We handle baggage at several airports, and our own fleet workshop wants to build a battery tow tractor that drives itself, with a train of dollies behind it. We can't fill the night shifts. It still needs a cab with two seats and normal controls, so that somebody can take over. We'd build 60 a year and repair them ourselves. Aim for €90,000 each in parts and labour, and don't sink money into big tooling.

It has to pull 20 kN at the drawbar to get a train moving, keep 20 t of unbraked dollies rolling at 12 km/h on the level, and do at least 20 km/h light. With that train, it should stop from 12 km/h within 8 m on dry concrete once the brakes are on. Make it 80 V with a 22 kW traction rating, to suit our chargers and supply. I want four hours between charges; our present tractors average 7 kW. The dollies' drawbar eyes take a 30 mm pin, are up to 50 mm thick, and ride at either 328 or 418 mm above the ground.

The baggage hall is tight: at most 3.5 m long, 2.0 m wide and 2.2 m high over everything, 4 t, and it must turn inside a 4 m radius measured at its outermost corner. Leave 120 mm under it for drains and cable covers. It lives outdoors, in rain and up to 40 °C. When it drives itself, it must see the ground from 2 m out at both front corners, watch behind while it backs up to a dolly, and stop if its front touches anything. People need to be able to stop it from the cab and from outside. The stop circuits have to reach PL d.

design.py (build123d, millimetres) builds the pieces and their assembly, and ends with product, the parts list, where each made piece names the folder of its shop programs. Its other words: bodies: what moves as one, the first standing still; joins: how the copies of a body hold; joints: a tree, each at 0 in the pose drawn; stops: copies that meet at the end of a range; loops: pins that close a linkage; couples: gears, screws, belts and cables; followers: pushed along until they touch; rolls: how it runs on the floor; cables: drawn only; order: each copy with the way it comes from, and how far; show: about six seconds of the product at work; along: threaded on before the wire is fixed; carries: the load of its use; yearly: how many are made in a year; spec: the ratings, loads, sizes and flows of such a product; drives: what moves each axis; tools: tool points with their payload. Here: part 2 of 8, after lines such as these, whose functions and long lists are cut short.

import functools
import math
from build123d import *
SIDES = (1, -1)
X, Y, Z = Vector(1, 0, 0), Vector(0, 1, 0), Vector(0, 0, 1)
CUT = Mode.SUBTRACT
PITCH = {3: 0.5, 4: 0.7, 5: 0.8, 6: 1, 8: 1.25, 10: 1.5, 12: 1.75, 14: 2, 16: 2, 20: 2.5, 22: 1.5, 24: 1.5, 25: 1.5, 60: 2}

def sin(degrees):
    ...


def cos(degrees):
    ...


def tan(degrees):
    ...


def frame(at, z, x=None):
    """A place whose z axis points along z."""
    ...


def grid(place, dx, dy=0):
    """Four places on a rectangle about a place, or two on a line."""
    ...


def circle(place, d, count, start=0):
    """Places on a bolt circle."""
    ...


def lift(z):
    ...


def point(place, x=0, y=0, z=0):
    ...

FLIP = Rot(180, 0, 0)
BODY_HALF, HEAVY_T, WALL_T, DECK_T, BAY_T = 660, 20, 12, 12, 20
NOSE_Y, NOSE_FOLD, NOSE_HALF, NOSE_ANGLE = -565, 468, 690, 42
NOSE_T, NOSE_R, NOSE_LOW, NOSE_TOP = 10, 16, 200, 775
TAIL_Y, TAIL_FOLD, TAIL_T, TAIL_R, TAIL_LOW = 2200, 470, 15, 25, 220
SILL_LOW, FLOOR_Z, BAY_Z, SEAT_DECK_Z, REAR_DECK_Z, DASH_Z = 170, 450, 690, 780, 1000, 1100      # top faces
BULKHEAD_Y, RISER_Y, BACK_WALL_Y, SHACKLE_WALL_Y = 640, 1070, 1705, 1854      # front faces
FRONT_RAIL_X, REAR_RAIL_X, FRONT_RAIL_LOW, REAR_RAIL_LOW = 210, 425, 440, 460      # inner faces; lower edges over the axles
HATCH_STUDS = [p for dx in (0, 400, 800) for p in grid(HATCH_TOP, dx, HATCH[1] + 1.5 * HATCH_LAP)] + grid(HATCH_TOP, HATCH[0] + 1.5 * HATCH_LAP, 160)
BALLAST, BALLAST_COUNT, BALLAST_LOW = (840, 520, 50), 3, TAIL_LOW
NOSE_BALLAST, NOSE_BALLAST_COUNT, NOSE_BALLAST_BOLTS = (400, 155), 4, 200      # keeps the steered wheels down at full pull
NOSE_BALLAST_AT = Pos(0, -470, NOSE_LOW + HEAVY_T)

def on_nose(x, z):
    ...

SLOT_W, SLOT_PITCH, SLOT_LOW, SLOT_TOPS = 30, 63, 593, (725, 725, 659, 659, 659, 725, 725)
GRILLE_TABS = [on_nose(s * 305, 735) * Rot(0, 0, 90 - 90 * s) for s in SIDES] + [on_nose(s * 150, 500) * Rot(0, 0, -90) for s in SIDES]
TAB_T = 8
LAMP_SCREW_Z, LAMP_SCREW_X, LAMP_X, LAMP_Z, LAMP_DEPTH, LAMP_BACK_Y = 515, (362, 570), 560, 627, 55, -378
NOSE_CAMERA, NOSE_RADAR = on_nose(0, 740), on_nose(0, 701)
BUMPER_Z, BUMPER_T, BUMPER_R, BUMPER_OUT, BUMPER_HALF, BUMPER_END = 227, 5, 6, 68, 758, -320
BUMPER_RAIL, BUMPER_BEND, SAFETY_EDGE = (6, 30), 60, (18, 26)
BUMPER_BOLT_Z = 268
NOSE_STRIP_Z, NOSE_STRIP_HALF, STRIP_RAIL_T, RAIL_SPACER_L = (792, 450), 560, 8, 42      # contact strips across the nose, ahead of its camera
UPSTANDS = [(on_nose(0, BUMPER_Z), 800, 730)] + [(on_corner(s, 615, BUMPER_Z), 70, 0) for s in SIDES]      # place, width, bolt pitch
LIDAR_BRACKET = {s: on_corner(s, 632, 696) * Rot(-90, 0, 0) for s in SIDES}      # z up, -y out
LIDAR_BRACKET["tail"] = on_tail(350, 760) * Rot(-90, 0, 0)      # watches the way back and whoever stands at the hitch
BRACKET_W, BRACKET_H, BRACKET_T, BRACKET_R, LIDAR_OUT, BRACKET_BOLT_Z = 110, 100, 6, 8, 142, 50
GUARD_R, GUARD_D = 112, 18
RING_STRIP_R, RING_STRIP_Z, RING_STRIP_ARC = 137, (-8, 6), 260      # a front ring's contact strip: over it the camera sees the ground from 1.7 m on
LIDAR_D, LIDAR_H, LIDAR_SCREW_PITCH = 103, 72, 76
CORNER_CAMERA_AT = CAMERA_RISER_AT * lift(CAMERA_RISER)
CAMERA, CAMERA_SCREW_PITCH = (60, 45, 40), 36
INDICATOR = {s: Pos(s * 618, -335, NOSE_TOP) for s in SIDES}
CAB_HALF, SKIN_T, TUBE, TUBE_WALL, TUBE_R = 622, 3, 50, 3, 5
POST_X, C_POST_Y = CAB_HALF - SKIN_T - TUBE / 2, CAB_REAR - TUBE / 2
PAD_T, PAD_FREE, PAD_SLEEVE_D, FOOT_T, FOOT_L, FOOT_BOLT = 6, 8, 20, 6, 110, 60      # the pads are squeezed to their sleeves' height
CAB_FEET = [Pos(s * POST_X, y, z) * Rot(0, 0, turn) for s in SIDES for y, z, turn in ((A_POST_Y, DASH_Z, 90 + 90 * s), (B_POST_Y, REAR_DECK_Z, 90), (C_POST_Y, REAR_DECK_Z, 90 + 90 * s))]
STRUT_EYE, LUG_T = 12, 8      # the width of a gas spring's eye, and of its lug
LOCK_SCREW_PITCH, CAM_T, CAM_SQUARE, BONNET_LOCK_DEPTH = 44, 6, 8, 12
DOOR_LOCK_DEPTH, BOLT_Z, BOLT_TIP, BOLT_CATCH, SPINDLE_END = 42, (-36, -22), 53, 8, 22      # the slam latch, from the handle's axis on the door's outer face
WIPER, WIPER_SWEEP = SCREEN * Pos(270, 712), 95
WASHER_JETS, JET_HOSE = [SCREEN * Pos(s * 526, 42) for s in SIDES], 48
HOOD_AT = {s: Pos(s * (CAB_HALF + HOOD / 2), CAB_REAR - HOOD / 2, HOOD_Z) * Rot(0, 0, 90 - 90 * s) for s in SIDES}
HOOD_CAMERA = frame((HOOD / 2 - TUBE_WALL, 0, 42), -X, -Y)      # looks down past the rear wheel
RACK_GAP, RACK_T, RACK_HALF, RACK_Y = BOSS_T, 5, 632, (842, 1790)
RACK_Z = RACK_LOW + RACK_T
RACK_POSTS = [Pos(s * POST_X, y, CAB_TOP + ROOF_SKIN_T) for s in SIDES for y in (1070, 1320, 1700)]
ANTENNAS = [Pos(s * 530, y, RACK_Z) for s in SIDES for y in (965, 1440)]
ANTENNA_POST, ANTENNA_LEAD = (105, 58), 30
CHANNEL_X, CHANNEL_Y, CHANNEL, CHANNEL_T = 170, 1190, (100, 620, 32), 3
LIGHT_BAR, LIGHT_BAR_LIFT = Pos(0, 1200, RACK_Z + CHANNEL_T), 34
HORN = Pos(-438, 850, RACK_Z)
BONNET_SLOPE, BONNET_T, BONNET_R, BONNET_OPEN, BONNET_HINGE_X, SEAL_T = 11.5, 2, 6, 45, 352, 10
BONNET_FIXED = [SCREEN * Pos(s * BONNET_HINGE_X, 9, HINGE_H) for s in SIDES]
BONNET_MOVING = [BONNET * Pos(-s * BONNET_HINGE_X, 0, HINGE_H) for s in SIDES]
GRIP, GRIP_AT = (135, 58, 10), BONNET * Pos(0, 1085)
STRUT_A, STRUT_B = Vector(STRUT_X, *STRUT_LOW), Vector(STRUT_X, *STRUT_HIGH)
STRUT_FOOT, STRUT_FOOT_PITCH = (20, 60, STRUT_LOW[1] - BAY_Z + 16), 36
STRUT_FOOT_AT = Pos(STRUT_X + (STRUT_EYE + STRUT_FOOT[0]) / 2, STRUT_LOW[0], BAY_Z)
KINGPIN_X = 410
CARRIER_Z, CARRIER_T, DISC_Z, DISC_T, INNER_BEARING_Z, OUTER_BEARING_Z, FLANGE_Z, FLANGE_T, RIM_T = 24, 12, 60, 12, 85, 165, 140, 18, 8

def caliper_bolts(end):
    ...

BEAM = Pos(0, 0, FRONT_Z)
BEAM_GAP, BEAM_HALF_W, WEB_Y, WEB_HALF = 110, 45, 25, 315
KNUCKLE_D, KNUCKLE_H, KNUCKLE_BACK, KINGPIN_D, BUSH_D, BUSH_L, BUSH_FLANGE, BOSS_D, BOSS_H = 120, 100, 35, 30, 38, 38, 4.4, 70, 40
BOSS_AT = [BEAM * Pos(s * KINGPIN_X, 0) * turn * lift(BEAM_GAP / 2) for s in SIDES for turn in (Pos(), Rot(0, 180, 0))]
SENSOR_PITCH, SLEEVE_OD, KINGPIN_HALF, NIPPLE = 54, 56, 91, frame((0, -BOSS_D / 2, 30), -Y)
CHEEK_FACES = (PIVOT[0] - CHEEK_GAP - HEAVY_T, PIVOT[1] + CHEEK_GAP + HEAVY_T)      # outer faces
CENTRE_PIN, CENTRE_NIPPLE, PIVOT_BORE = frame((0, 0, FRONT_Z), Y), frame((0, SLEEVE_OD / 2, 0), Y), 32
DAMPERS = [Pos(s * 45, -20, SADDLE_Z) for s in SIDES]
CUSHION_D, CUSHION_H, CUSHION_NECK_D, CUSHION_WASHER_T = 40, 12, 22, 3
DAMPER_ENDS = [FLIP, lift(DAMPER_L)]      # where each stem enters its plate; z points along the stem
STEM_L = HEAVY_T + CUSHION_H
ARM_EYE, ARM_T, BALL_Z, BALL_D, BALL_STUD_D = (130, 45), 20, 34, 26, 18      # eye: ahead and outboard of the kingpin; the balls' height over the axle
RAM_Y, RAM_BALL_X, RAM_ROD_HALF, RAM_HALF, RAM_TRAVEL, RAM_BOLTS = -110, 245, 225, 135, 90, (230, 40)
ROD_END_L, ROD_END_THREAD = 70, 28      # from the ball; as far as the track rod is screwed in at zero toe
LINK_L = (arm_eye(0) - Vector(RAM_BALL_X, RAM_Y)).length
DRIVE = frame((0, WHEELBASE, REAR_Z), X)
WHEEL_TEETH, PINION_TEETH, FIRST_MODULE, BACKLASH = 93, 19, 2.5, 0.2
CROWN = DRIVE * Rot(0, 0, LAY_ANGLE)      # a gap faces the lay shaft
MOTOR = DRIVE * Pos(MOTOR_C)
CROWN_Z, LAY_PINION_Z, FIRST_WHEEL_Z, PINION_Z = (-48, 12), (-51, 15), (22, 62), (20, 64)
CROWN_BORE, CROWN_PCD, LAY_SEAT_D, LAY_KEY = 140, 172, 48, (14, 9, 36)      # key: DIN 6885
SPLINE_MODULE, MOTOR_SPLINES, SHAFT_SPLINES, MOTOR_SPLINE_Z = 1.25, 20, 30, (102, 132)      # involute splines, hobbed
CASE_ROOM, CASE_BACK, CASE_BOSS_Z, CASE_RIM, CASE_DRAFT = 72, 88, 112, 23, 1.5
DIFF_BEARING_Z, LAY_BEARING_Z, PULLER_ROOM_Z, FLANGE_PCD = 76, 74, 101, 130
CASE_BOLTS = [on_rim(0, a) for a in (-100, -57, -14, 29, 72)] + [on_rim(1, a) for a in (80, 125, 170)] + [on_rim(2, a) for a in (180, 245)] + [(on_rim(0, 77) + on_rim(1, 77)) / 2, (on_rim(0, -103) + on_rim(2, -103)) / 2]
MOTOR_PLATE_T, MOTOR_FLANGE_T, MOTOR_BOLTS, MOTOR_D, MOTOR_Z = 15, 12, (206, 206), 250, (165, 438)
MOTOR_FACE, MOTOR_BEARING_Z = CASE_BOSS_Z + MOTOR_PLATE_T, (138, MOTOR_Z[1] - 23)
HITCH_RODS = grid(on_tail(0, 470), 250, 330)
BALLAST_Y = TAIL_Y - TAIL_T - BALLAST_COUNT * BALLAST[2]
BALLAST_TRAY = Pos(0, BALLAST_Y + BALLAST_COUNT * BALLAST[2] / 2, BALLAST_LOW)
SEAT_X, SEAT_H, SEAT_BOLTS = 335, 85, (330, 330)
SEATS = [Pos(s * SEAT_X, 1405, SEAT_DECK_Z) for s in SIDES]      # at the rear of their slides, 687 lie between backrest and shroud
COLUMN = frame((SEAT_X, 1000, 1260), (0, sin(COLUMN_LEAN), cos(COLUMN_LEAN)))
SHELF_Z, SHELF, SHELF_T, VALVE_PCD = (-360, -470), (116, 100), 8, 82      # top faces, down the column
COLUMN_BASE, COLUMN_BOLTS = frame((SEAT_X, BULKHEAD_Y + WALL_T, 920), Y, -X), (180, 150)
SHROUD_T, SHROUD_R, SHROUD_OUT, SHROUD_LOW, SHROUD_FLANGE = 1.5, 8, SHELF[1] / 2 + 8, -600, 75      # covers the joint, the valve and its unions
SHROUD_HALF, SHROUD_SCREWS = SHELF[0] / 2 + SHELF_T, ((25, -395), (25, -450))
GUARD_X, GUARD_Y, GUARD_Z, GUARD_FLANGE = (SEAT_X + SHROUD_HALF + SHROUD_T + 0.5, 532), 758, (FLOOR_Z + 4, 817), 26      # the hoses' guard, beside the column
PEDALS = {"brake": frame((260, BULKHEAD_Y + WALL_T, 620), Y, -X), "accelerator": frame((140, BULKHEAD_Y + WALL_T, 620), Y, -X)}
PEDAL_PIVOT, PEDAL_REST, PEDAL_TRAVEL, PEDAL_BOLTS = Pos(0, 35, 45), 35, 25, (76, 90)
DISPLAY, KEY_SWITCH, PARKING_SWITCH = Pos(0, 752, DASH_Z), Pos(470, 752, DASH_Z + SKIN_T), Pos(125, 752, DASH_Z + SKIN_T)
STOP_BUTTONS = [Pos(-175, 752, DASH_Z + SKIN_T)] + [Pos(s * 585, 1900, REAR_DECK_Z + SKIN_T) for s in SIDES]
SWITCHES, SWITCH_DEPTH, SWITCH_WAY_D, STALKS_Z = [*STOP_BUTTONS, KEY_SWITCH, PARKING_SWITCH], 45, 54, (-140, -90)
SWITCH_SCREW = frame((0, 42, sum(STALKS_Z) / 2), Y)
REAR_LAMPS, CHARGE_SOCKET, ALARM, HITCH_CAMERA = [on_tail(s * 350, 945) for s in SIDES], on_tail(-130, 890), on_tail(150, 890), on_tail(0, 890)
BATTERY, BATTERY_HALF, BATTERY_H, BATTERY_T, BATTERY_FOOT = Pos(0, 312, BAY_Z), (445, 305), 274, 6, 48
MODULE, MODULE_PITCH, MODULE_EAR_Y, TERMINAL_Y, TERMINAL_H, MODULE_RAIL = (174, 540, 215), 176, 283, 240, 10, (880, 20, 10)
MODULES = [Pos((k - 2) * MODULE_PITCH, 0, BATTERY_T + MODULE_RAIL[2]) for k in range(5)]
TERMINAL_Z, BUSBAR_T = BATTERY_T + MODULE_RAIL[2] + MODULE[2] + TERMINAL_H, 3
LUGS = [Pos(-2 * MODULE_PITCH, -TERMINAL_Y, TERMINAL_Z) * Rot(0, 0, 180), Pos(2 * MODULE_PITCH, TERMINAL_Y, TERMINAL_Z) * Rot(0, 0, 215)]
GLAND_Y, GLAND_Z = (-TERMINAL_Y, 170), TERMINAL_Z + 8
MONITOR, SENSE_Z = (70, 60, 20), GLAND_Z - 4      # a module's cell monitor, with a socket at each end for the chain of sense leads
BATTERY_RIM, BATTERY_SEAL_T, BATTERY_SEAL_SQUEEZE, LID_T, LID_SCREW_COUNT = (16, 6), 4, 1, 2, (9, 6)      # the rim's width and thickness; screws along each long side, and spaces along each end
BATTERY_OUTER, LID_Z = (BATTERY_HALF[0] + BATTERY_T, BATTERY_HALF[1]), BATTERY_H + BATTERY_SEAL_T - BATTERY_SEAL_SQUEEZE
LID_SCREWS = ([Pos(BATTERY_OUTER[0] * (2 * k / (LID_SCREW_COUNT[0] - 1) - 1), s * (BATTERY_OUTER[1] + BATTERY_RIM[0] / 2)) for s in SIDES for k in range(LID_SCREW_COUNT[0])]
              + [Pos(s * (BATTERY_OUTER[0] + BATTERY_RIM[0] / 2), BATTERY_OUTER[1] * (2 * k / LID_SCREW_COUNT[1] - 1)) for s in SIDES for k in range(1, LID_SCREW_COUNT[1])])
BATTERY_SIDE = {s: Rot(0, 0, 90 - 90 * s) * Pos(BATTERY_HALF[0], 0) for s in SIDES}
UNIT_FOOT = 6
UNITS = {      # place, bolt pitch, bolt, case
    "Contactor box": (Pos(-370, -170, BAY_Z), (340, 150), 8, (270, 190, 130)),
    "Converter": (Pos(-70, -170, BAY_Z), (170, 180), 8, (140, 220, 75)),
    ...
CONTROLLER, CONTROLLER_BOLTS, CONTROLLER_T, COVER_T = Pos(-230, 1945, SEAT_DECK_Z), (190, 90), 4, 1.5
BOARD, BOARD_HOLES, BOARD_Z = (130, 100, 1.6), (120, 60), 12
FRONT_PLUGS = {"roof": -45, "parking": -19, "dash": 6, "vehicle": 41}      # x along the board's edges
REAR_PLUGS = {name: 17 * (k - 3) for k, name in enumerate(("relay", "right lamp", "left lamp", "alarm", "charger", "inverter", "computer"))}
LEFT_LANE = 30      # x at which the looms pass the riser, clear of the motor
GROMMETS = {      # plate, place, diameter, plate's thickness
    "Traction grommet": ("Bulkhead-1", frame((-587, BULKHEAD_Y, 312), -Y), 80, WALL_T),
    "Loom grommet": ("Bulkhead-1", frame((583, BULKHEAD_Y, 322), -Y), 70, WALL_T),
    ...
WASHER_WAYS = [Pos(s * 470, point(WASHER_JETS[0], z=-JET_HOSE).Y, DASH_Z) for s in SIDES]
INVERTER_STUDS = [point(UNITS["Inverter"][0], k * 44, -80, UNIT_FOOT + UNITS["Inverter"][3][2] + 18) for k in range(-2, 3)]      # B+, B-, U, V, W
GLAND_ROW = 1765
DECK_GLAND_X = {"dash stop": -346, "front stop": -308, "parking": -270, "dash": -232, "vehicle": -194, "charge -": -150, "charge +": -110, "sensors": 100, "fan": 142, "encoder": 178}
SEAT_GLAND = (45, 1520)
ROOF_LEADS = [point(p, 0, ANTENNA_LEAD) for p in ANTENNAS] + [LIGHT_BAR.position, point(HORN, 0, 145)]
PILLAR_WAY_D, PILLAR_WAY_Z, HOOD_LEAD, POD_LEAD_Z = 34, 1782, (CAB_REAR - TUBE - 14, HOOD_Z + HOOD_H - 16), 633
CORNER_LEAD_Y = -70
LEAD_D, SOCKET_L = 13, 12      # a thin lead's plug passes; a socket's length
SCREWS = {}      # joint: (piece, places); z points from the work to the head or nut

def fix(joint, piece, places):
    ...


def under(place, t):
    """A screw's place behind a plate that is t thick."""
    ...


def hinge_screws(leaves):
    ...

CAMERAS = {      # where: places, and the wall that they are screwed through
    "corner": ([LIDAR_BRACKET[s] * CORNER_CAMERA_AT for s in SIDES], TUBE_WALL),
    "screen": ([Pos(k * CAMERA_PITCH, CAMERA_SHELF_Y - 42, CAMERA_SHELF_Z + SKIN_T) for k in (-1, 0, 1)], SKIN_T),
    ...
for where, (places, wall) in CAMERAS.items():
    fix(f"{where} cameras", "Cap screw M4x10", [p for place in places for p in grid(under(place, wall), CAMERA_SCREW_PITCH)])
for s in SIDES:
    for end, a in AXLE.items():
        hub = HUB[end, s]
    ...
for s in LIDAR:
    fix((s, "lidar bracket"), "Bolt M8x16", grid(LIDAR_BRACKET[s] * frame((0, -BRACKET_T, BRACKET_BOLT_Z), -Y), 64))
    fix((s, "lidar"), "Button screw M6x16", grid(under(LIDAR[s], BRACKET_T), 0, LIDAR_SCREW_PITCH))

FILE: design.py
fix("ram", "Bolt M12x40", grid(under(BEAM * Pos(0, RAM_Y, -BEAM_GAP / 2), HEAVY_T), *RAM_BOLTS))
fix("angle sensor", "Cap screw M5x12", grid(BOSS_AT[0] * lift(BOSS_H + 4), SENSOR_PITCH))
fix("centre pin washer", "Washer M24", [CENTRE_PIN * lift(CHEEK_FACES[1])])
fix("centre pin", "Thin nut M24x1.5", [CENTRE_PIN * lift(CHEEK_FACES[1] + 4)])
fix("centre pin lock", "Thin nut M24x1.5", [CENTRE_PIN * lift(CHEEK_FACES[1] + 16)])
for joint, end in zip(("damper feet", "damper rods"), DAMPER_ENDS):
    fix(joint, "Lock nut M12", [p * end * lift(STEM_L + CUSHION_WASHER_T) for p in DAMPERS])
fix("crown wheel", "Bolt M12x75", circle(CROWN * lift(CROWN_Z[1]), CROWN_PCD, 8))
fix("gear case", "Cap screw M10x110", [under(DRIVE * Pos(c), CASE_BACK - 2) for c in CASE_BOLTS])
fix("motor plate", "Bolt M10x30", circle(MOTOR * lift(MOTOR_FACE), FLANGE_PCD, 6))
fix("motor", "Bolt M12x25", grid(MOTOR * lift(MOTOR_FACE + MOTOR_FLANGE_T), *MOTOR_BOLTS))
fix("ballast tray", "Bolt M10x45", [p for dy in (0, 110) for p in grid(under(BALLAST_TRAY, HEAVY_T), 2 * REAR_RAIL_X + HEAVY_T, dy)])
fix("hitch outside", "Lock nut M20", [p * lift(HEAVY_T) for p in HITCH_RODS])
fix("hitch inside", "Lock nut M20", [under(p, TAIL_Y - BALLAST_Y) for p in HITCH_RODS])
fix("nose ballast", "Bolt M16x220", grid(NOSE_BALLAST_AT * lift(NOSE_BALLAST_COUNT * BALLAST[2]), NOSE_BALLAST_BOLTS))
fix("grille", "Lock nut M8", [under(p, NOSE_T + TAB_T) for p in GRILLE_TABS])
fix("nose sensors", "Cap screw M6x20", grid(under(NOSE_CAMERA, NOSE_T), 64) + grid(under(NOSE_RADAR, NOSE_T), 80))
fix("strip rails", "Bolt M10x60", [p for z in NOSE_STRIP_Z for s in SIDES for p in grid(on_nose(s * 415, z - 56) * lift(RAIL_SPACER_L + STRIP_RAIL_T), 0, 34)])
fix("bumper", "Bolt M10x16", [p for place, _, pitch in UPSTANDS for p in grid(place * Pos(0, BUMPER_BOLT_Z - BUMPER_Z, BUMPER_T), pitch)])
fix("cab", "Bolt M12x25", [p * Pos(FOOT_BOLT, 0, PAD_T + FOOT_T) for p in CAB_FEET])
fix("cowl hinges", "Button screw M6x16", hinge_screws(BONNET_FIXED))
fix("bonnet hinges", "Button screw M6x12", hinge_screws(BONNET_MOVING))
fix("bonnet grip", "Button screw M6x12", grid(under(GRIP_AT, BONNET_T), GRIP[0]))
fix("strut foot", "Cap screw M8x30", grid(under(STRUT_FOOT_AT, BAY_T), 0, STRUT_FOOT_PITCH))
fix("strut lug", "Thin nut M8", [frame(STRUT_B + X * (STRUT_EYE / 2 + LUG_T), X)])
fix("wiper", "Button screw M6x12", grid(WIPER, 70))
fix("rack", "Button screw M8x16", [p * lift(RACK_GAP + RACK_T) for p in RACK_POSTS])
fix("antennas", "Bolt M16x80", [under(p, RACK_T) for p in ANTENNAS])
fix("channels", "Button screw M6x12", [p for s in SIDES for p in grid(Pos(s * CHANNEL_X, CHANNEL_Y, RACK_Z + CHANNEL_T), 0, CHANNEL[1] - 60)])
fix("light bar", "Button screw M8x20", grid(under(LIGHT_BAR, RACK_T + CHANNEL_T), 2 * CHANNEL_X, 100))
fix("horn", "Button screw M6x16", grid(under(HORN * Pos(0, 30), RACK_T), 36))
fix("hatch", "Lock nut M6", [p * lift(SKIN_T) for p in HATCH_STUDS])
fix("seats", "Bolt M10x25", [p for seat in SEATS for p in grid(under(seat, WALL_T), *SEAT_BOLTS)])
fix("column bracket", "Bolt M10x20", grid(COLUMN_BASE * lift(SHELF_T), *COLUMN_BOLTS))
fix("column", "Cap screw M8x20", circle(under(COLUMN * lift(SHELF_Z[0]), SHELF_T), VALVE_PCD, 4, 45))
fix("column switch", "Cap screw M6x20", [COLUMN * SWITCH_SCREW * lift(0.5)])      # its tip bears on the tube
fix("valve", "Cap screw M8x20", circle(COLUMN * lift(SHELF_Z[1]), VALVE_PCD, 4, 45))
fix("handwheel", "Lock nut M12", [COLUMN * lift(-20)])
fix("shroud", "Button screw M6x10", [COLUMN * frame((s * (SHROUD_HALF + SHROUD_T), y, z), s * X) for s in SIDES for y, z in SHROUD_SCREWS])
fix("hose guard", "Button screw M6x10", [frame((x, BULKHEAD_Y + WALL_T + SHROUD_T, z), Y) for x, heights in ((GUARD_X[0] - 15, (490, 660)), (GUARD_X[1] + 15, (490, 780))) for z in heights])
fix("pedals", "Bolt M8x16", [p for place in PEDALS.values() for p in grid(place * lift(UNIT_FOOT), *PEDAL_BOLTS)])
fix("display", "Cap screw M6x25", grid(under(DISPLAY, DECK_T), 70))
fix("tail fittings", "Cap screw M6x25", [p for place in (*REAR_LAMPS, CHARGE_SOCKET, ALARM) for p in grid(under(place, TAIL_T), 80)] + grid(under(HITCH_CAMERA, TAIL_T), 64))
fix("battery", "Bolt M10x20", [BATTERY * BATTERY_SIDE[s] * Pos(BATTERY_FOOT - 13, y, BATTERY_T) for s in SIDES for y in (-270, 170, 270)])
fix("modules", "Cap screw M8x16", [p for m in MODULES for p in grid(BATTERY * m * lift(8), 0, 2 * MODULE_EAR_Y)])
fix("terminals", "Bolt M8x16", [p for m in MODULES for p in grid(BATTERY * m * lift(MODULE[2] + TERMINAL_H + BUSBAR_T), 0, 2 * TERMINAL_Y)])
fix("battery lid", "Button screw M6x10", [BATTERY * lift(LID_Z + LID_T) * p for p in LID_SCREWS])
for name, (place, pitch, bolt, _) in UNITS.items():
    fix(name, {8: "Bolt M8x16", 6: "Cap screw M6x12" if name == "Battery manager" else "Cap screw M6x16"}[bolt], grid(place * lift(UNIT_FOOT), *pitch))
fix("controller", "Cap screw M6x16", grid(CONTROLLER * lift(CONTROLLER_T + COVER_T), *CONTROLLER_BOLTS))
fix("board", "Pan screw M3x6", grid(CONTROLLER * lift(BOARD_Z + BOARD[2]), *BOARD_HOLES))
fix("cowl nuts", "Clinch nut M6", [under(p, SKIN_T) for p in WASHER_JETS])
fix("shelf nuts", "Clinch nut M6", [under(p, UNIT_FOOT + SKIN_T) for p in SCREWS["Roof junction box"][1]])
fix("rack nuts", "Clinch nut M6", [under(p, CHANNEL_T + RACK_T) for p in SCREWS["channels"][1]])

TAPPED = {      # bought pieces: thread, places (z out of the hole), depth
    "Camera": (4, grid(FLIP, CAMERA_SCREW_PITCH), 9),
    "Lidar": (6, grid(FLIP, 0, LIDAR_SCREW_PITCH), 12),
    "Nose camera": (6, grid(FLIP, 64), 13),
    "Hitch camera": (6, grid(FLIP, 64), 13),
    "Switch nut": (22, [FLIP], 7),
    "Column switch": (6, [SWITCH_SCREW], 20),
    "Nose radar": (6, grid(FLIP, 80), 13),
    "Left headlamp": (6, [p * lift(-NOSE_T) for p in SCREWS[1, "headlamp"][1]], 13),
    "Right headlamp": (6, [p * lift(-NOSE_T) for p in SCREWS[-1, "headlamp"][1]], 13),
    "Front anchor": (16, [p * lift(CARRIER_Z + CARRIER_T) * FLIP for p in caliper_bolts("front")], 21),
    "Rear anchor": (16, [p * lift(CARRIER_Z + CARRIER_T) * FLIP for p in caliper_bolts("rear")], 21),
    "Steering cylinder": (12, grid(lift(-BALL_Z - BEAM_GAP / 2) * FLIP, *RAM_BOLTS), 24),
    "Steering rod": (16, [frame((s * RAM_ROD_HALF, 0, 0), s * X) for s in SIDES], 24),
    "Rod end": (16, [frame((-ROD_END_L, 0, 0), -X)], ROD_END_THREAD + 12),
    "Castle nut": (24, [FLIP], 27),
    "Differential case": (12, circle(lift(CROWN_Z[0]), CROWN_PCD, 8), 16),
    "Axle nut": (60, [lift(14)], 14),
    "Door lock": (6, grid(lift(-SKIN_T), 0, LOCK_SCREW_PITCH), 12),
    "Bonnet lock": (4, grid(FLIP, LOCK_SCREW_PITCH), 7),
    "Door spindle": (6, [lift(SPINDLE_END)], 13),
    "Bonnet knob": (6, [under(Pos(), BONNET_LOCK_DEPTH + 0.1 + CAM_T)], 13),
    "Wiper motor": (6, grid(lift(-SKIN_T), 70), 12),
    "Antenna": (16, [FLIP], 20),
    "Light bar": (8, grid(FLIP, 2 * CHANNEL_X, 100), 15),
    "Horn": (6, grid(Pos(0, 30) * FLIP, 36), 14),
    "Seat rail": (10, grid(FLIP, *SEAT_BOLTS), 17),
    "Column actuator": (8, circle(lift(SHELF_Z[0]) * FLIP, VALVE_PCD, 4, 45), 15),
    "Steering valve": (8, circle(lift(SHELF_Z[1] - SHELF_T), VALVE_PCD, 4, 45), 15),
    "Display": (6, grid(FLIP, 70), 16),
    "Rear lamp": (6, grid(FLIP, 80), 13),
    "Charge socket": (6, grid(FLIP, 80), 13),
    "Reversing alarm": (6, grid(FLIP, 80), 13),
    "Battery module": (8, grid(lift(MODULE[2] + TERMINAL_H), 0, 2 * TERMINAL_Y), 16),
}
STUDDED = {      # bought pieces: thread, places (z from the tip to the shoulder), length
    "Indicator": (12, [Pos()], 26),
    "Washer jet": (6, [Pos()], 8),
    "Weld stud": (8, [Pos()], 20),
    "Hatch stud": (6, [FLIP], 12),
    "Latch body": (12, [Pos()], 22),
    "Rubber buffer": (8, [Pos()], 14),
    "Bump stop": (8, [Pos()], 14),
    "Brake union": (8, [Pos()], 11),
    "Ball socket": (16, [lift(RAM_ROD_HALF - RAM_BALL_X)], 20),
    "Track rod": (16, [frame((LINK_L - ROD_END_L - 20, 0, 0), -X)], ROD_END_THREAD + 20),
    "Ball stud": (16, [lift(2 - BALL_Z - ARM_T / 2)], 25),
    "Grease nipple": (6, [Pos()], 6),
    "Damper": (12, [DAMPER_ENDS[0] * lift(STEM_L) * FLIP], 20),
    "Damper rod": (12, [DAMPER_ENDS[1] * lift(STEM_L) * FLIP], 20),
    "Oil plug": (16, [Pos()], 12),
    "Breather": (16, [Pos()], 12),
    "Column shaft": (12, [lift(-21) * FLIP], 19),
    "Stop button base": (22, [Pos()], 12),
    "Key switch": (22, [Pos()], 12),
    "Parking switch": (22, [Pos()], 12),
    "Cable gland": (25, [Pos()], 8),
    "Small gland": (16, [Pos()], 8),
    "Battery vent": (16, [Pos()], 6),
    "Shoulder screw": (8, [Pos()], 13),
}


def spots(plane, *joints):
    """Where the screws of these joints cross a sketch plane."""
    return [plane.to_local_coords(p.position) for joint in joints for p in SCREWS[joint][1]]


def local(place, *joints):
    """The places of these joints' screws in the coordinates of the piece that stands at place."""
    return [place.inverse() * p for joint in joints for p in SCREWS[joint][1]]


# ================================================================ sketching and features
def course(points, radii, closed=False):
    """Straight lines through the points, with rounded corners."""
    points, marks, edges = [Vector(p) for p in points], [], []
    for k, (p, r) in enumerate(zip(points, radii)):
        if r and (closed or 0 < k < len(points) - 1):
            a, b = (points[k - 1] - p).normalized(), (points[(k + 1) % len(points)] - p).normalized()
            half = a.get_angle(b) / 2
            marks.append((p + a * (r / tan(half)), p + (a + b).normalized() * (r / sin(half) - r), p + b * (r / tan(half))))
        else:
            marks.append((p, None, p))
    for k, (start, middle, end) in enumerate(marks):
        following = marks[(k + 1) % len(marks)][0]
        if middle is not None:
            edges.append(Edge.make_three_point_arc(start, middle, end))
        if (closed or k < len(marks) - 1) and (following - end).length > 1e-6:
            edges.append(Edge.make_line(end, following))
    return Wire(edges)


def anticlockwise(corners):
    return sum(a[0] * b[1] - a[1] * b[0] for a, b in zip(corners, [*corners[1:], corners[0]])) > 0


def outline(*corners):
    """A face through corners (u, v) or (u, v, radius)."""
    corners = corners if anticlockwise(corners) else corners[::-1]
    return Face(course([c[:2] for c in corners], [c[2] if len(c) > 2 else 0 for c in corners], closed=True))


def symmetric(*corners):
    """A face from the corners of its +u half."""
    return outline(*corners, *[(-c[0], *c[1:]) for c in corners[::-1]])


def shifted(points, by, closed):
    """The corners of a run of lines when each line is moved to its left."""
    points = [Vector(p[:2]) for p in points]
    lines = [(a + Z.cross(b - a).normalized() * d, (b - a).normalized()) for a, b, d in zip(points, points[1:] + points[:1], by)]
    meet = lambda one, two: one[0] + one[1] * ((two[0] - one[0]).cross(two[1]).Z / one[1].cross(two[1]).Z)
    if closed:
        found = [meet(lines[k - 1], lines[k]) for k in range(len(lines))]
    else:
        found = [lines[0][0], *map(meet, lines, lines[1:]), lines[-1][0] + points[-1] - points[-2]]
    return [(p.X, p.Y) for p in found]


def inset(corners, by):
    """A window's outline, so much smaller all round."""
    return outline(*[(*p, c[2] - by) for p, c in zip(shifted(corners, [by] * len(corners), True), corners)])


def folded(points, t, r):
    """The section of a folded sheet: points run along one face, the metal lies to their left, r is the inside radius."""
    other = shifted(points, [t] * (len(points) - 1), False)
    left = [anticlockwise(points[k - 1:k + 2]) for k in range(1, len(points) - 1)]
    near, far = [0, *[r + t * k for k in left], 0], [0, *[r + t * (not k) for k in left], 0]
    return outline(*[(*p, radius) for p, radius in zip(points, near)], *[(*p, radius) for p, radius in zip(other[::-1], far[::-1])])


def belt(*wheels):
    """The outline of a belt round circles (u, v, radius), listed anticlockwise."""
    normals, edges = [], []
    for a, b in zip(wheels, wheels[1:] + wheels[:1]):
        normals.append(math.degrees(math.atan2(b[1] - a[1], b[0] - a[0]) - math.acos((a[2] - b[2]) / math.hypot(b[0] - a[0], b[1] - a[1]))))
    rim = lambda w, angle: (w[0] + w[2] * cos(angle), w[1] + w[2] * sin(angle))
    for k, w in enumerate(wheels):
        come, go = normals[k - 1], normals[k]
        edges += [Edge.make_three_point_arc(rim(w, come), rim(w, come + (go - come) % 360 / 2), rim(w, go)), Edge.make_line(rim(w, go), rim(wheels[(k + 1) % len(wheels)], go))]
    return Face(Wire(edges))


def profile(*steps):
    """The half section of a round piece about z, from steps (diameter, z) or (diameter, z, chamfer)."""
    points, corners = [Vector(step[0] / 2, step[1]) for step in steps], []
    for k, (p, step) in enumerate(zip(points, steps)):
        ends = [p + (q - p).normalized() * step[2] for q in (points[k - 1], points[(k + 1) % len(points)])] if len(step) > 2 else [p]
        corners += [(q.X, q.Y) for q in ends]
    return Plane.XZ * outline(*corners)


def box_section(size=TUBE, wall=TUBE_WALL, r=TUBE_R):
    square = lambda half, radius: symmetric((half, -half, radius), (half, half, radius))
    return Face(square(size / 2, r).outer_wire(), [square(size / 2 - wall, r - wall).outer_wire()])


def tooth_gaps(teeth, module, backlash=BACKLASH, longer=0):
    """An involute spur gear's outline as hobbed: 20 degrees, with a gap on +x."""
    pitch_r, foot = teeth * module / 2, 1.22 * module
    base_r, tip_r, half_gap = pitch_r * cos(20), pitch_r + module + longer, (math.pi * module / 2 + backlash) / 2
    involute = lambda angle: math.tan(angle) - angle

    def gap(r):
        run = math.sqrt(r * r - (pitch_r - foot) ** 2)
        root = math.atan2(run, pitch_r - foot) - (run - half_gap + foot * tan(20)) / pitch_r
        flank = half_gap / pitch_r + involute(math.acos(min(base_r / r, 1))) - involute(math.radians(20))
        return max(root, flank) if r > base_r else root

    radii = [pitch_r - foot + (foot + module + longer) * share for share in (0, 0.01, 0.04, 0.09, 0.16, 0.25, 0.36, 0.5, 0.75, 1)]
    edges, step = [], 2 * math.pi / teeth
    polar = lambda r, angle: (r * math.cos(angle), r * math.sin(angle))
    for k in range(teeth):
        rise, fall = [polar(r, k * step + gap(r)) for r in radii], [polar(r, (k + 1) * step - gap(r)) for r in radii[::-1]]
        edges += [Edge.make_spline(rise), Edge.make_three_point_arc(rise[-1], polar(tip_r, (k + 0.5) * step), fall[0]), Edge.make_spline(fall),
                  Edge.make_three_point_arc(fall[-1], polar(radii[0], (k + 1) * step), polar(radii[0], (k + 1) * step + gap(radii[0])))]
    return Face(Wire(edges))


def spline_d(teeth, tips=1):
    """A spline's diameter over the shaft's tips (1), or the socket's (-1)."""
    return (teeth + 2 * tips) * SPLINE_MODULE


def spline_socket_outline(teeth):
    return tooth_gaps(teeth, SPLINE_MODULE, BACKLASH / 2, 0.2)


def splines(teeth, z):
    """Cuts a shaft's splines between the limits z."""
    extrude(lift(z[0]) * Face(Wire.make_circle(spline_d(teeth)), [tooth_gaps(teeth, SPLINE_MODULE, longer=0.2).outer_wire()]), z[1] - z[0], dir=Z, mode=CUT)


def spline_socket(teeth, z):
    bore(spline_d(teeth, -1), z)
    extrude(lift(z[0]) * spline_socket_outline(teeth), z[1] - z[0], dir=Z, mode=CUT)


def holes(d, centres):
    """Round holes in the open sketch."""
    with Locations(*[tuple(c)[:2] for c in centres]):
        Circle(d / 2, mode=CUT)


def cable_ways(plane, plate):
    """The holes for a plate's grommets, in the open sketch."""
    for copy, place, d, _t in GROMMETS.values():
        if copy == plate:
            holes(d, [plane.to_local_coords(place.position)])


def block(x, y, z, r=0, at=Pos(), mode=Mode.ADD):
    """A block between the limits x, y and z; a single number is a size about the middle. r rounds its upright edges."""
    (x0, x1), (y0, y1), (z0, z1) = [sorted(v) if isinstance(v, tuple) else (-v / 2, v / 2) for v in (x, y, z)]
    extrude(at * lift(z0) * outline((x0, y0, r), (x1, y0, r), (x1, y1, r), (x0, y1, r)), z1 - z0, mode=mode)


def peg(d, z, places=(Pos(),), mode=Mode.ADD):
    """A cylinder between the limits z at each place."""
    add([p * lift(min(z)) * Solid.make_cylinder(d / 2, abs(z[1] - z[0])) for p in places], mode=mode)


def pierce(d, places, depth, above=0):
    """A round hole under each place."""
    peg(d, (-depth, above), places, CUT)


def bore(d, z, at=Pos()):
    """A through bore between the limits z, with a lead-in at each end."""
    add(at * Solid.revolve(profile((0, z[0]), (d + 2, z[0]), (d, z[0] + 1), (d, z[1] - 1), (d + 2, z[1]), (0, z[1])), 360, Axis.Z), mode=CUT)


def tap(d, places, depth):
    """A blind tapped hole under each place, with the drill's run-out and point."""
    core, deep = round(d - PITCH[d], 1), depth + 3 * PITCH[d]
    hole = Solid.revolve(profile((0, 0), (d, 0), (d, -depth), (core, -depth), (core, -deep), (0, -deep - core / 2 / tan(59))), 360, Axis.Z)
    add([p * hole for p in places], mode=CUT)


def dowel_holes(d, places, depth):
    """A blind drilled hole under each place, with the drill's point."""
    hole = Solid.revolve(profile((0, 0), (d, 0), (d, -depth), (0, -depth - d / 2 / tan(59))), 360, Axis.Z)
    add([p * hole for p in places], mode=CUT)

def threads(name):
    """The threaded holes and studs of a bought piece."""
    if name in TAPPED:
        pierce(*TAPPED[name])
    if name in STUDDED:
        d, places, length = STUDDED[name]
        peg(d, (-length, 0), places)


def hexagon(af, z, at=Pos(), mode=Mode.ADD):
    extrude(at * lift(z[0]) * outline(*[(af / 2 / cos(30) * cos(60 * k), af / 2 / cos(30) * sin(60 * k)) for k in range(6)]), z[1] - z[0], mode=mode)


def bent_bar(points, r, section):
    """Sweeps a section along lines with bends of radius r."""
    path = course(points, [r] * len(points))
    start, heading = Vector(points[0]), Vector(points[1]) - Vector(points[0])
    across = heading.cross(Vector(points[2]) - start).cross(heading)
    sweep(Plane(start, x_dir=across, z_dir=heading) * section, path)


def disc(d):
    return Face(Wire.make_circle(d / 2))


ACROSS_X, ACROSS_Y = frame((0, 0, 0), X), frame((0, 0, 0), Y, Z)


# ================================================================ cables and hoses
CABLES, SOCKETS = [], {}
_ = None      # in a route: as at the point before
POWER, LOOM, LEAD, VIDEO, COAX, HOSE, PIPE = 16, 12, 6, 4, 5, 12, 6      # diameters
ORANGE, SHEATH, STEEL_PIPE = "orange rubber", "black rubber", "zinc steel"


def xyz(vector):
    return [round(v, 4) for v in Vector(vector)]


def corners_of(route):
    points = []
    for p in route:
        points.append(Vector(*[tuple(points[-1])[k] if v is None else v for k, v in enumerate(p)]))
    return points


def laid(d, points, body):
    """Points and headings along straight runs with bends of three and a half diameters."""
    headings = [(b - a).normalized() for a, b in zip(points, points[1:])]
    marks = [(points[0], headings[0])]
    for p, come, go in zip(points[1:], headings, headings[1:]):
        lead = 3.5 * d * tan(come.get_angle(go) / 2)
        marks += [(p - come * lead, come), (p + go * lead, go)]
    marks.append((points[-1], headings[-1]))
    return [[body, xyz(p), xyz(heading)] for k, (p, heading) in enumerate(marks) if k == 0 or (p - marks[k - 1][0]).length > 0.5]


def cable(d, finish, *route, moving=None):
    """A unit's name at either end of the route gives that unit a socket there. moving: a body, and the route on it beyond a slack span."""
    points = corners_of([p for p in route if not isinstance(p, str)])
    for end, next_in in ((0, 1), (-1, -2)):
        if isinstance(route[end], str):
            out = (points[next_in] - points[end]).normalized()
            SOCKETS.setdefault(route[end], []).append((frame(points[end], out, out.cross(Vector(1, 2, 3))), d))
            points[end] += out * SOCKET_L
    CABLES.append({"d": d, "finish": finish, "through": laid(d, points, "chassis") + (laid(d, corners_of(moving[1:]), moving[0]) if moving else [])})


def face(name, x=0, y=0, z=0):
    """The point of a unit's case toward these sides (-1 to 1) of its middle."""
    place, (length, width, height) = UNITS[name][0], UNITS[name][3]
    return point(place, x * length / 2, y * width / 2, UNIT_FOOT + (z + 1) * height / 2)


def board_plug(name):
    side, x = (-1, FRONT_PLUGS[name]) if name in FRONT_PLUGS else (1, REAR_PLUGS[name])
    return point(CONTROLLER, x, side * BOARD[1] / 2, BOARD_Z + BOARD[2] + 4)


def lidar_lead(bracket):
    """From a lidar bracket's grommet to its lidar."""
    return bracket(2.5, -22, BRACKET_BOLT_Z), bracket(2.5, -68, 15), bracket(2.5, LIDAR_D / 2 - LIDAR_OUT, 15)


def camera_lead(bracket):
    """From a lidar bracket's grommet to the camera on its roof."""
    plug = CORNER_CAMERA_AT.position + Vector(0, CAMERA[1] / 2, CAMERA[2] / 2)
    return bracket(-3.5, -14, BRACKET_BOLT_Z), bracket(0, CORNER_LEAD_Y, 75), bracket(0, CORNER_LEAD_Y, plug.Z), bracket(0, plug.Y, plug.Z)


def over_motor(y, x, z):
    """Up behind the riser, and aside to a lane that the gear case doesn't reach."""
    return (_, y, _), (_, _, 430), (x, _, 540), (_, _, z)


def to_relay(name, y, x):
    """From the riser under the seat deck, through a gland, to the safety relay."""
    return (_, 1125, _), (_, _, 715), (_, y, _), (DECK_GLAND_X[name], _, _), (_, GLAND_ROW, _), (_, _, 955), (x, 2070, _), (_, _, face("Safety relay", z=1).Z), "Safety relay"


def from_deck(name):
    """From a gland in the seat deck to the controller's plug of that name."""
    plug = board_plug(name)
    return (DECK_GLAND_X[name], GLAND_ROW, _), (_, _, 826), (plug.X, 1826, _), (_, 1866, plug.Z), plug


BOX, FRONT_BOX, DASH_BOX, ROOF_BOX, BRAKE_UNIT, PARKING = "Contactor box", "Front junction box", "Dash junction box", "Roof junction box", "Brake pressure unit", "Parking brake cylinder"
WASHER, FLUID_TANK = "Washer tank", "Brake fluid tank"
BOX_REAR, BOX_RIGHT, FRONT_FACE, ROOF_FACE = face(BOX, y=1).Y, face(BOX, x=-1).X, face(FRONT_BOX, y=-1).Y, face(ROOF_BOX, z=1).Y
COMPUTER_FRONT, COMPUTER_RIGHT = face("Computer", y=-1).Y, face("Computer", x=-1).X
LOW_ROW, HIGH_ROW = BAY_Z + 18, BAY_Z + 43      # of the front junction box's sockets
ARCH_FOOT_Z, ARCH_Z = FRONT_RAIL_LOW + 20, FRONT_RAIL_LOW + 60      # front brake hoses and sensor lead run along the rail's foot, rise to a last clip, and arch over to the axle: slack for swing, lock and springs
RAM_LOOP_Y = RAM_Y - 70      # ahead of their last clip under the bay floor, the cylinder's hoses bow forward and down to their ports

# 80 V
MINUS, PLUS = [point(BATTERY * lug, 36, 0, 8) for lug in LUGS]
PLUS_GLAND_Y = BATTERY.position.Y + GLAND_Y[1]
cable(POWER, ORANGE, MINUS, (-535, _, _), (_, _, 790), (-480, -5, _), (_, BOX_REAR, _), BOX)
cable(POWER, ORANGE, PLUS, (PLUS.X - (PLUS.Y - PLUS_GLAND_Y) / tan(35), PLUS_GLAND_Y, _), (-535, _, _), (_, _, 750), (_, 80, _), (-480, -5, _), (_, BOX_REAR, _), BOX)
for j, k in ((0, 0), (0, 1), (1, 0), (1, 1)):      # four lanes: two to the inverter, two to the charging socket
    trunk = (BOX, (BOX_RIGHT, -130 - 70 * j, 712 + 25 * k), (-575 - 25 * j, _, _), (_, 200, _), (_, 400, 752 + 25 * k), (_, 550 + 25 * k, _), (_, _, 300 + 25 * k), (_, 800 + 25 * j, _), (-120 - 25 * j, _, _), (_, 1165 - 25 * k, _), (_, _, 655 + 25 * k))
    if j == 0:
        stud = INVERTER_STUDS[k]
        cable(POWER, ORANGE, *trunk, (_, 1625 - 25 * k, _), (stud.X, _, _), (_, GLAND_ROW, _), (_, _, 945), (_, stud.Y, _), stud)
    else:
        cable(POWER, ORANGE, *trunk, (_, 1640, _), (DECK_GLAND_X["charge " + "-+"[k]], GLAND_ROW, _), (_, _, CHARGE_SOCKET.position.Z), (CHARGE_SOCKET.position.X + 20 * k - 10, 2120, _), (_, TAIL_Y, _))
for k, stud in enumerate(INVERTER_STUDS[2:]):
    terminal = point(MOTOR, 0, MOTOR_D / 2 + 35, 210 + 35 * k)
    cable(POWER, ORANGE, stud, (_, _, 945), (_, GLAND_ROW, _), (_, _, 610), (_, 1650, _), (terminal.X, 1450, 680), (_, terminal.Y, _), terminal)      # the rise is slack for the springs
cable(8, ORANGE, BOX, (face(BOX, x=1).X, -200, 725), (face("Converter", x=-1).X, _, _), "Converter")
cable(10, ORANGE, BOX, (-280, BOX_REAR, 761), (_, -25, _), (290, _, _), (_, -250, _), (face("Steering pump").X - 60, _, _), "Steering pump")

# 24 V and signals under the bonnet
cable(10, SHEATH, "Converter", (face("Converter", x=1).X, -200, 725), (face("Buffer battery", x=-1).X, _, _), "Buffer battery")
cable(10, SHEATH, "Buffer battery", (100, face("Buffer battery", y=-1).Y, 800), (_, face(FRONT_BOX).Y, _), (_, _, face(FRONT_BOX, z=1).Z), FRONT_BOX)
cable(LEAD, SHEATH, FRONT_BOX, face(FRONT_BOX, x=-1), (-300, _, _), (_, face(BOX, y=-1).Y, _), BOX)
cable(LEAD, SHEATH, "Battery manager", (face("Battery manager").X, face("Battery manager", x=-1).Y, 785), (_, 70, _), (_, 10, 815), (_, BOX_REAR, _), BOX)
SENSE_SOCKETS = [[point(BATTERY, m.position.X + s * (MONITOR[0] / 2 + SOCKET_L), 0, SENSE_Z) for s in SIDES] for m in MODULES]      # left and right
for right, left in zip(SENSE_SOCKETS, SENSE_SOCKETS[1:]):
    cable(LEAD, ORANGE, right[0], left[1])
cable(LEAD, ORANGE, SENSE_SOCKETS[0][1], (-528, _, _), (_, _, face("Battery manager").Z), face("Battery manager", z=1), "Battery manager")
cable(VIDEO, SHEATH, FRONT_BOX, (20, FRONT_FACE, HIGH_ROW), (_, -450, _), (0, -520, NOSE_CAMERA.position.Z), NOSE_CAMERA.position)
cable(LEAD, SHEATH, FRONT_BOX, (-20, FRONT_FACE, HIGH_ROW), (_, -470, _), (0, -530, NOSE_RADAR.position.Z), NOSE_RADAR.position)
cable(5, SHEATH, FRONT_BOX, (-20, FRONT_FACE, LOW_ROW), (_, -465, _), (-270, _, _), (_, _, 178), (_, NOSE_Y - BUMPER_OUT - SAFETY_EDGE[0] / 2, _), (_, _, BUMPER_Z - (BUMPER_RAIL[1] + SAFETY_EDGE[1]) / 2))
for s, height in zip(SIDES, NOSE_STRIP_Z):      # out through the grille's end slots, to the upper strip's foot and the lower one's top
    cable(4, SHEATH, FRONT_BOX, (s * 72, FRONT_FACE, (LOW_ROW + HIGH_ROW) / 2), (_, -500, _), (s * 3 * SLOT_PITCH, _, _), (_, _, 660), (_, -590, _), (_, _, height - s * 37),
          (_, NOSE_Y - RAIL_SPACER_L - STRIP_RAIL_T - SAFETY_EDGE[0] / 2, height - s * SAFETY_EDGE[1] / 2))
cable(5, SHEATH, FRONT_BOX, (20, FRONT_FACE, LOW_ROW), (_, -465, _), (260, _, _), (_, _, ARCH_FOOT_Z), (_, -170, _), (_, _, ARCH_Z), moving=("front axle", (KINGPIN_X, 0, ARCH_Z), point(BOSS_AT[0], z=BOSS_H + 22)))
for s in SIDES:
    bracket = lambda x, y, z: point(LIDAR_BRACKET[s], s * x, y, z)
    cable(LEAD, SHEATH, FRONT_BOX, (s * 55, FRONT_FACE, LOW_ROW), (_, -445, _), (s * 400, _, _), (_, _, LAMP_Z), (_, NOSE_Y + NOSE_T + LAMP_DEPTH + 4, _))
    cable(5, SHEATH, FRONT_BOX, (s * 90, FRONT_FACE, LOW_ROW), (_, -425, _), (s * 560, _, _), (INDICATOR[s].position.X, -385, _), (_, INDICATOR[s].position.Y, _), point(INDICATOR[s], z=-STUDDED["Indicator"][2]))
    cable(LEAD, SHEATH, FRONT_BOX, (s * 90, FRONT_FACE, HIGH_ROW), (_, -425, _), (s * 500, _, _), bracket(2.5, 55, BRACKET_BOLT_Z), *lidar_lead(bracket))
    cable(VIDEO, SHEATH, FRONT_BOX, (s * 55, FRONT_FACE, HIGH_ROW), (_, -445, _), (s * 510, _, _), bracket(-3.5, 35, BRACKET_BOLT_Z), *camera_lead(bracket))
    cable(4, SHEATH, FRONT_BOX, (s * 106, FRONT_FACE, HIGH_ROW), (_, -415, _), (s * 480, _, _), bracket(-1.2, 60, 64), bracket(-1.2, 28, 53.7), bracket(-1.2, -24, 53.7), bracket(-1.2, -24, 84),
          bracket(110, -78, 84), bracket(110, -78, BRACKET_H + BRACKET_T + GUARD_D / 2 + RING_STRIP_Z[0]))      # the ring's contact strip

# looms from the nose to the controller and the computer, apart from the traction cables
FRONT_END, UP_TO_GROMMET = face(FRONT_BOX, x=1).X, [(_, 380, _), (_, 480, BAY_Z + 48)]
cable(LOOM, SHEATH, FRONT_BOX, (FRONT_END, -340, LOW_ROW), (570, _, _), *UP_TO_GROMMET, (_, 555, _), (_, _, 322), (_, 880, _), (LEFT_LANE - 14, _, _), *over_motor(1150, 123, 605), (_, 1560, _), (DECK_GLAND_X["vehicle"], _, _), *from_deck("vehicle"))
cable(LOOM, SHEATH, FRONT_BOX, (FRONT_END, -368, LOW_ROW), (595, _, _), *UP_TO_GROMMET, (_, 555, _), (_, _, 322), (_, 905, _), (LEFT_LANE + 10, _, _), *over_motor(1150, 147, 605), (_, 1620, _), (DECK_GLAND_X["sensors"], GLAND_ROW, _), (_, _, 835), (_, COMPUTER_FRONT, _), "Computer")
cable(10, SHEATH, FRONT_BOX, (FRONT_END, -354, HIGH_ROW), (582, _, _), (_, 595, _), (_, _, 435), (face(BRAKE_UNIT, x=1).X, _, _), BRAKE_UNIT)
cable(LEAD, SHEATH, FRONT_BOX, (FRONT_END, -332, HIGH_ROW), (558, _, _), (_, 540, _), (_, _, 315), (_, 855, _), (LEFT_LANE - 34, _, _), *to_relay("front stop", 1670, -405))

# in the cab
DASH_TOP, DASH_BOTTOM = face(DASH_BOX, y=1).Z, face(DASH_BOX, y=-1).Z
cable(LOOM, SHEATH, DASH_BOX, face(DASH_BOX, y=-1), (_, _, 345), (_, 780, _), (LEFT_LANE - 14, 980, _), *over_motor(1128, 123, 630), (_, 1500, _), (DECK_GLAND_X["dash"], _, _), *from_deck("dash"))
cable(LEAD, SHEATH, DASH_BOX, (0, 683, DASH_TOP), (_, _, 1000), (_, DISPLAY.position.Y, 1050), DISPLAY.position)
cable(LEAD, SHEATH, point(STOP_BUTTONS[0], z=-SWITCH_DEPTH), (_, _, 1025), (-125, 660, _), (_, _, 800), (-12, 683, 700), (_, _, 325), (LEFT_LANE - 48, 900, _), *to_relay("dash stop", 1650, -435))
cable(5, SHEATH, DASH_BOX, (60, 695, DASH_TOP), (_, _, 1025), (PARKING_SWITCH.position.X, PARKING_SWITCH.position.Y, _), point(PARKING_SWITCH, z=-SWITCH_DEPTH))
cable(5, SHEATH, point(COLUMN, 0, -36, STALKS_Z[0]), point(COLUMN, 0, -36, SHELF_Z[0] + 150))
cable(5, SHEATH, FLUID_TANK, face(FLUID_TANK, y=1, z=0.27) + Z * 16, (_, _, 1045), (78, _, _), (_, _, DASH_TOP), DASH_BOX)      # level switch
cable(5, SHEATH, DASH_BOX, (25, 683, DASH_BOTTOM), (_, _, 780), (12, _, 700), (_, _, 355), (_, 720, _), (SEAT_GLAND[0], 800, _), (_, 1102, _), (_, _, 700), (_, SEAT_GLAND[1], _), (_, _, SEAT_DECK_Z + 140), (_, 1460, _), (_, _, SEAT_DECK_Z + 90),
      moving=("left seat", point(SEATS[0], -245, 60, 35), point(SEATS[0], -225, 60, 35)))      # seat switch; the arch is slack for the slides
cable(5, SHEATH, DASH_BOX, (30, 672, DASH_TOP), (_, _, 1030), (400, _, _), (KEY_SWITCH.position.X, KEY_SWITCH.position.Y, _), point(KEY_SWITCH, z=-SWITCH_DEPTH))
cable(10, SHEATH, point(COLUMN, -195, -66, SHELF_Z[0] + 44), (60, _, _), (_, _, face(DASH_BOX).Z), (_, face(DASH_BOX, z=1).Y, _), DASH_BOX)
cable(5, SHEATH, point(PEDALS["accelerator"] * PEDAL_PIVOT, 30), (60, _, _), (_, _, DASH_BOTTOM), DASH_BOX)
cable(5, SHEATH, DASH_BOX, face(DASH_BOX, x=1, y=0.6), (face(WASHER, x=-1).X, _, _), WASHER)
for jet, start, across in zip(WASHER_JETS, (-425, WASHER_WAYS[1].position.X), ([(_, _, 1065), (WASHER_WAYS[0].position.X, _, _)], [])):
    behind = point(jet, z=-JET_HOSE)
    cable(5, SHEATH, WASHER, (start, behind.Y, face(WASHER, y=1).Z), *across, (_, _, behind.Z), behind, point(jet, z=-STUDDED["Washer jet"][2]))

# under the roof, and down the rear pillars
for s, ending in ((1, [(_, _, 930), (500, 1735, _), (20, _, _), (_, _, 835), (_, COMPUTER_FRONT, _), "Computer"]), (-1, [(_, _, board_plug("roof").Z), (board_plug("roof").X, 1830, _), board_plug("roof")])):
    cable(LOOM, SHEATH, ROOF_BOX, (s * 68, ROOF_FACE, 1738), (_, 1030, _), (_, 1150, PILLAR_WAY_Z), (_, 1630, _), (s * POST_X, _, _), (_, C_POST_Y + 14, _), (_, _, 1600), (_, C_POST_Y, 1100), *ending)
    for k, post in zip(SIDES, [p for p in ANTENNAS if s * p.position.X > 0]):      # a coax from each antenna crosses over the loom, and follows it down the pillar to the router
        past_rear = [(_, 1380, _), (s * 545, 1430, _)] * (k > 0)
        cable(COAX, SHEATH, point(post, 0, ANTENNA_LEAD, ANTENNA_POST[1]), (_, _, PILLAR_WAY_Z + 11), *past_rear, (_, 1648, _), (s * (POST_X - 8), 1688 - 3 * k, PILLAR_WAY_Z + 3.5 * k), (_, C_POST_Y + 3.5 * k, _),
              (_, _, REAR_DECK_Z - 33), (face("Router").X - 28 + s * (16 + 8 * k), _, _), (_, 2110, _), (_, _, face("Router", z=1).Z), "Router")
    hood = point(HOOD_AT[s] * HOOD_CAMERA, 0, CAMERA[1] / 2, CAMERA[2] / 2)
    cable(VIDEO, SHEATH, ROOF_BOX, (s * 20, ROOF_FACE, 1705), (_, 1030, _), (_, 1150, HOOD_LEAD[1]), (_, HOOD_LEAD[0], _), (s * 640, _, _), (hood.X, hood.Y, _), hood)
for place in CAMERAS["screen"][0]:
    cable(VIDEO, SHEATH, point(place, -0.2 * place.position.X, CAMERA[1] / 2, CAMERA[2] / 2), (_, face(ROOF_BOX).Y, _), (_, _, face(ROOF_BOX, y=-1).Z), ROOF_BOX)
cable(LEAD, SHEATH, ROOF_BOX, (0, ROOF_FACE, 1738), (_, LIGHT_BAR.position.Y, _), point(LIGHT_BAR, z=LIGHT_BAR_LIFT))
cable(LEAD, SHEATH, ROOF_BOX, (face(ROOF_BOX, x=1).X, 940, 1705), (HORN.position.X, _, _), (_, ROOF_LEADS[-1].Y, _), (_, _, RACK_Z + 42), point(HORN, 0, 90, 42))
cable(LEAD, SHEATH, ROOF_BOX, (face(ROOF_BOX, x=-1).X, 940, 1705), (470, _, _), point(WIPER, 200, -2, -34), point(WIPER, 150, -2, -34))

# behind the cab
SIGNAL_PLUG = point(UNITS["Inverter"][0], 0, 80, UNIT_FOOT + UNITS["Inverter"][3][2] + 20)
RELAY_TOP, RISE_Y = face("Safety relay", z=1).Z, 2028
cable(LEAD, SHEATH, board_plug("relay"), (_, RISE_Y, _), (_, _, 850), (face("Safety relay", x=1).X, _, _), "Safety relay")
cable(LEAD, SHEATH, board_plug("right lamp"), (_, RISE_Y, _), (_, _, REAR_LAMPS[1].position.Z), (REAR_LAMPS[1].position.X, 2140, _), REAR_LAMPS[1].position)
cable(LEAD, SHEATH, board_plug("left lamp"), (_, RISE_Y, _), (_, _, 935), (-140, 2125, _), (300, _, _), (REAR_LAMPS[0].position.X, 2160, REAR_LAMPS[0].position.Z), REAR_LAMPS[0].position)
cable(LEAD, SHEATH, board_plug("alarm"), (_, RISE_Y, _), (_, _, 915), (-120, 2125, _), (100, _, _), (ALARM.position.X, 2160, ALARM.position.Z), ALARM.position)
cable(LEAD, SHEATH, board_plug("charger"), (_, RISE_Y, _), (_, _, 860), (-200, 2120, _), point(CHARGE_SOCKET, 0, -15, -45), point(CHARGE_SOCKET, 0, -15))
cable(LEAD, SHEATH, board_plug("inverter"), (_, RISE_Y, _), (_, _, 950), (SIGNAL_PLUG.X + 15, SIGNAL_PLUG.Y, _), (_, _, SIGNAL_PLUG.Z))
cable(LEAD, SHEATH, board_plug("computer"), (_, RISE_Y, _), (COMPUTER_RIGHT, _, _), "Computer")
cable(LEAD, SHEATH, "Computer", (COMPUTER_RIGHT, 2066, 810), (face("Router", x=1).X, _, _), "Router")
cable(5, SHEATH, "Computer", (COMPUTER_RIGHT, 1910, 860), (-300, _, _), (face("Inertial unit").X, face("Inertial unit").Y, _), (_, _, face("Inertial unit", z=1).Z), "Inertial unit")
cable(5, SHEATH, point(STOP_BUTTONS[1], z=-SWITCH_DEPTH), (_, _, 932), (-300, _, _), (-405, 2010, _), (_, _, RELAY_TOP), "Safety relay")
cable(5, SHEATH, point(STOP_BUTTONS[2], z=-SWITCH_DEPTH), (_, _, 925), (-435, 2010, _), (_, _, RELAY_TOP), "Safety relay")
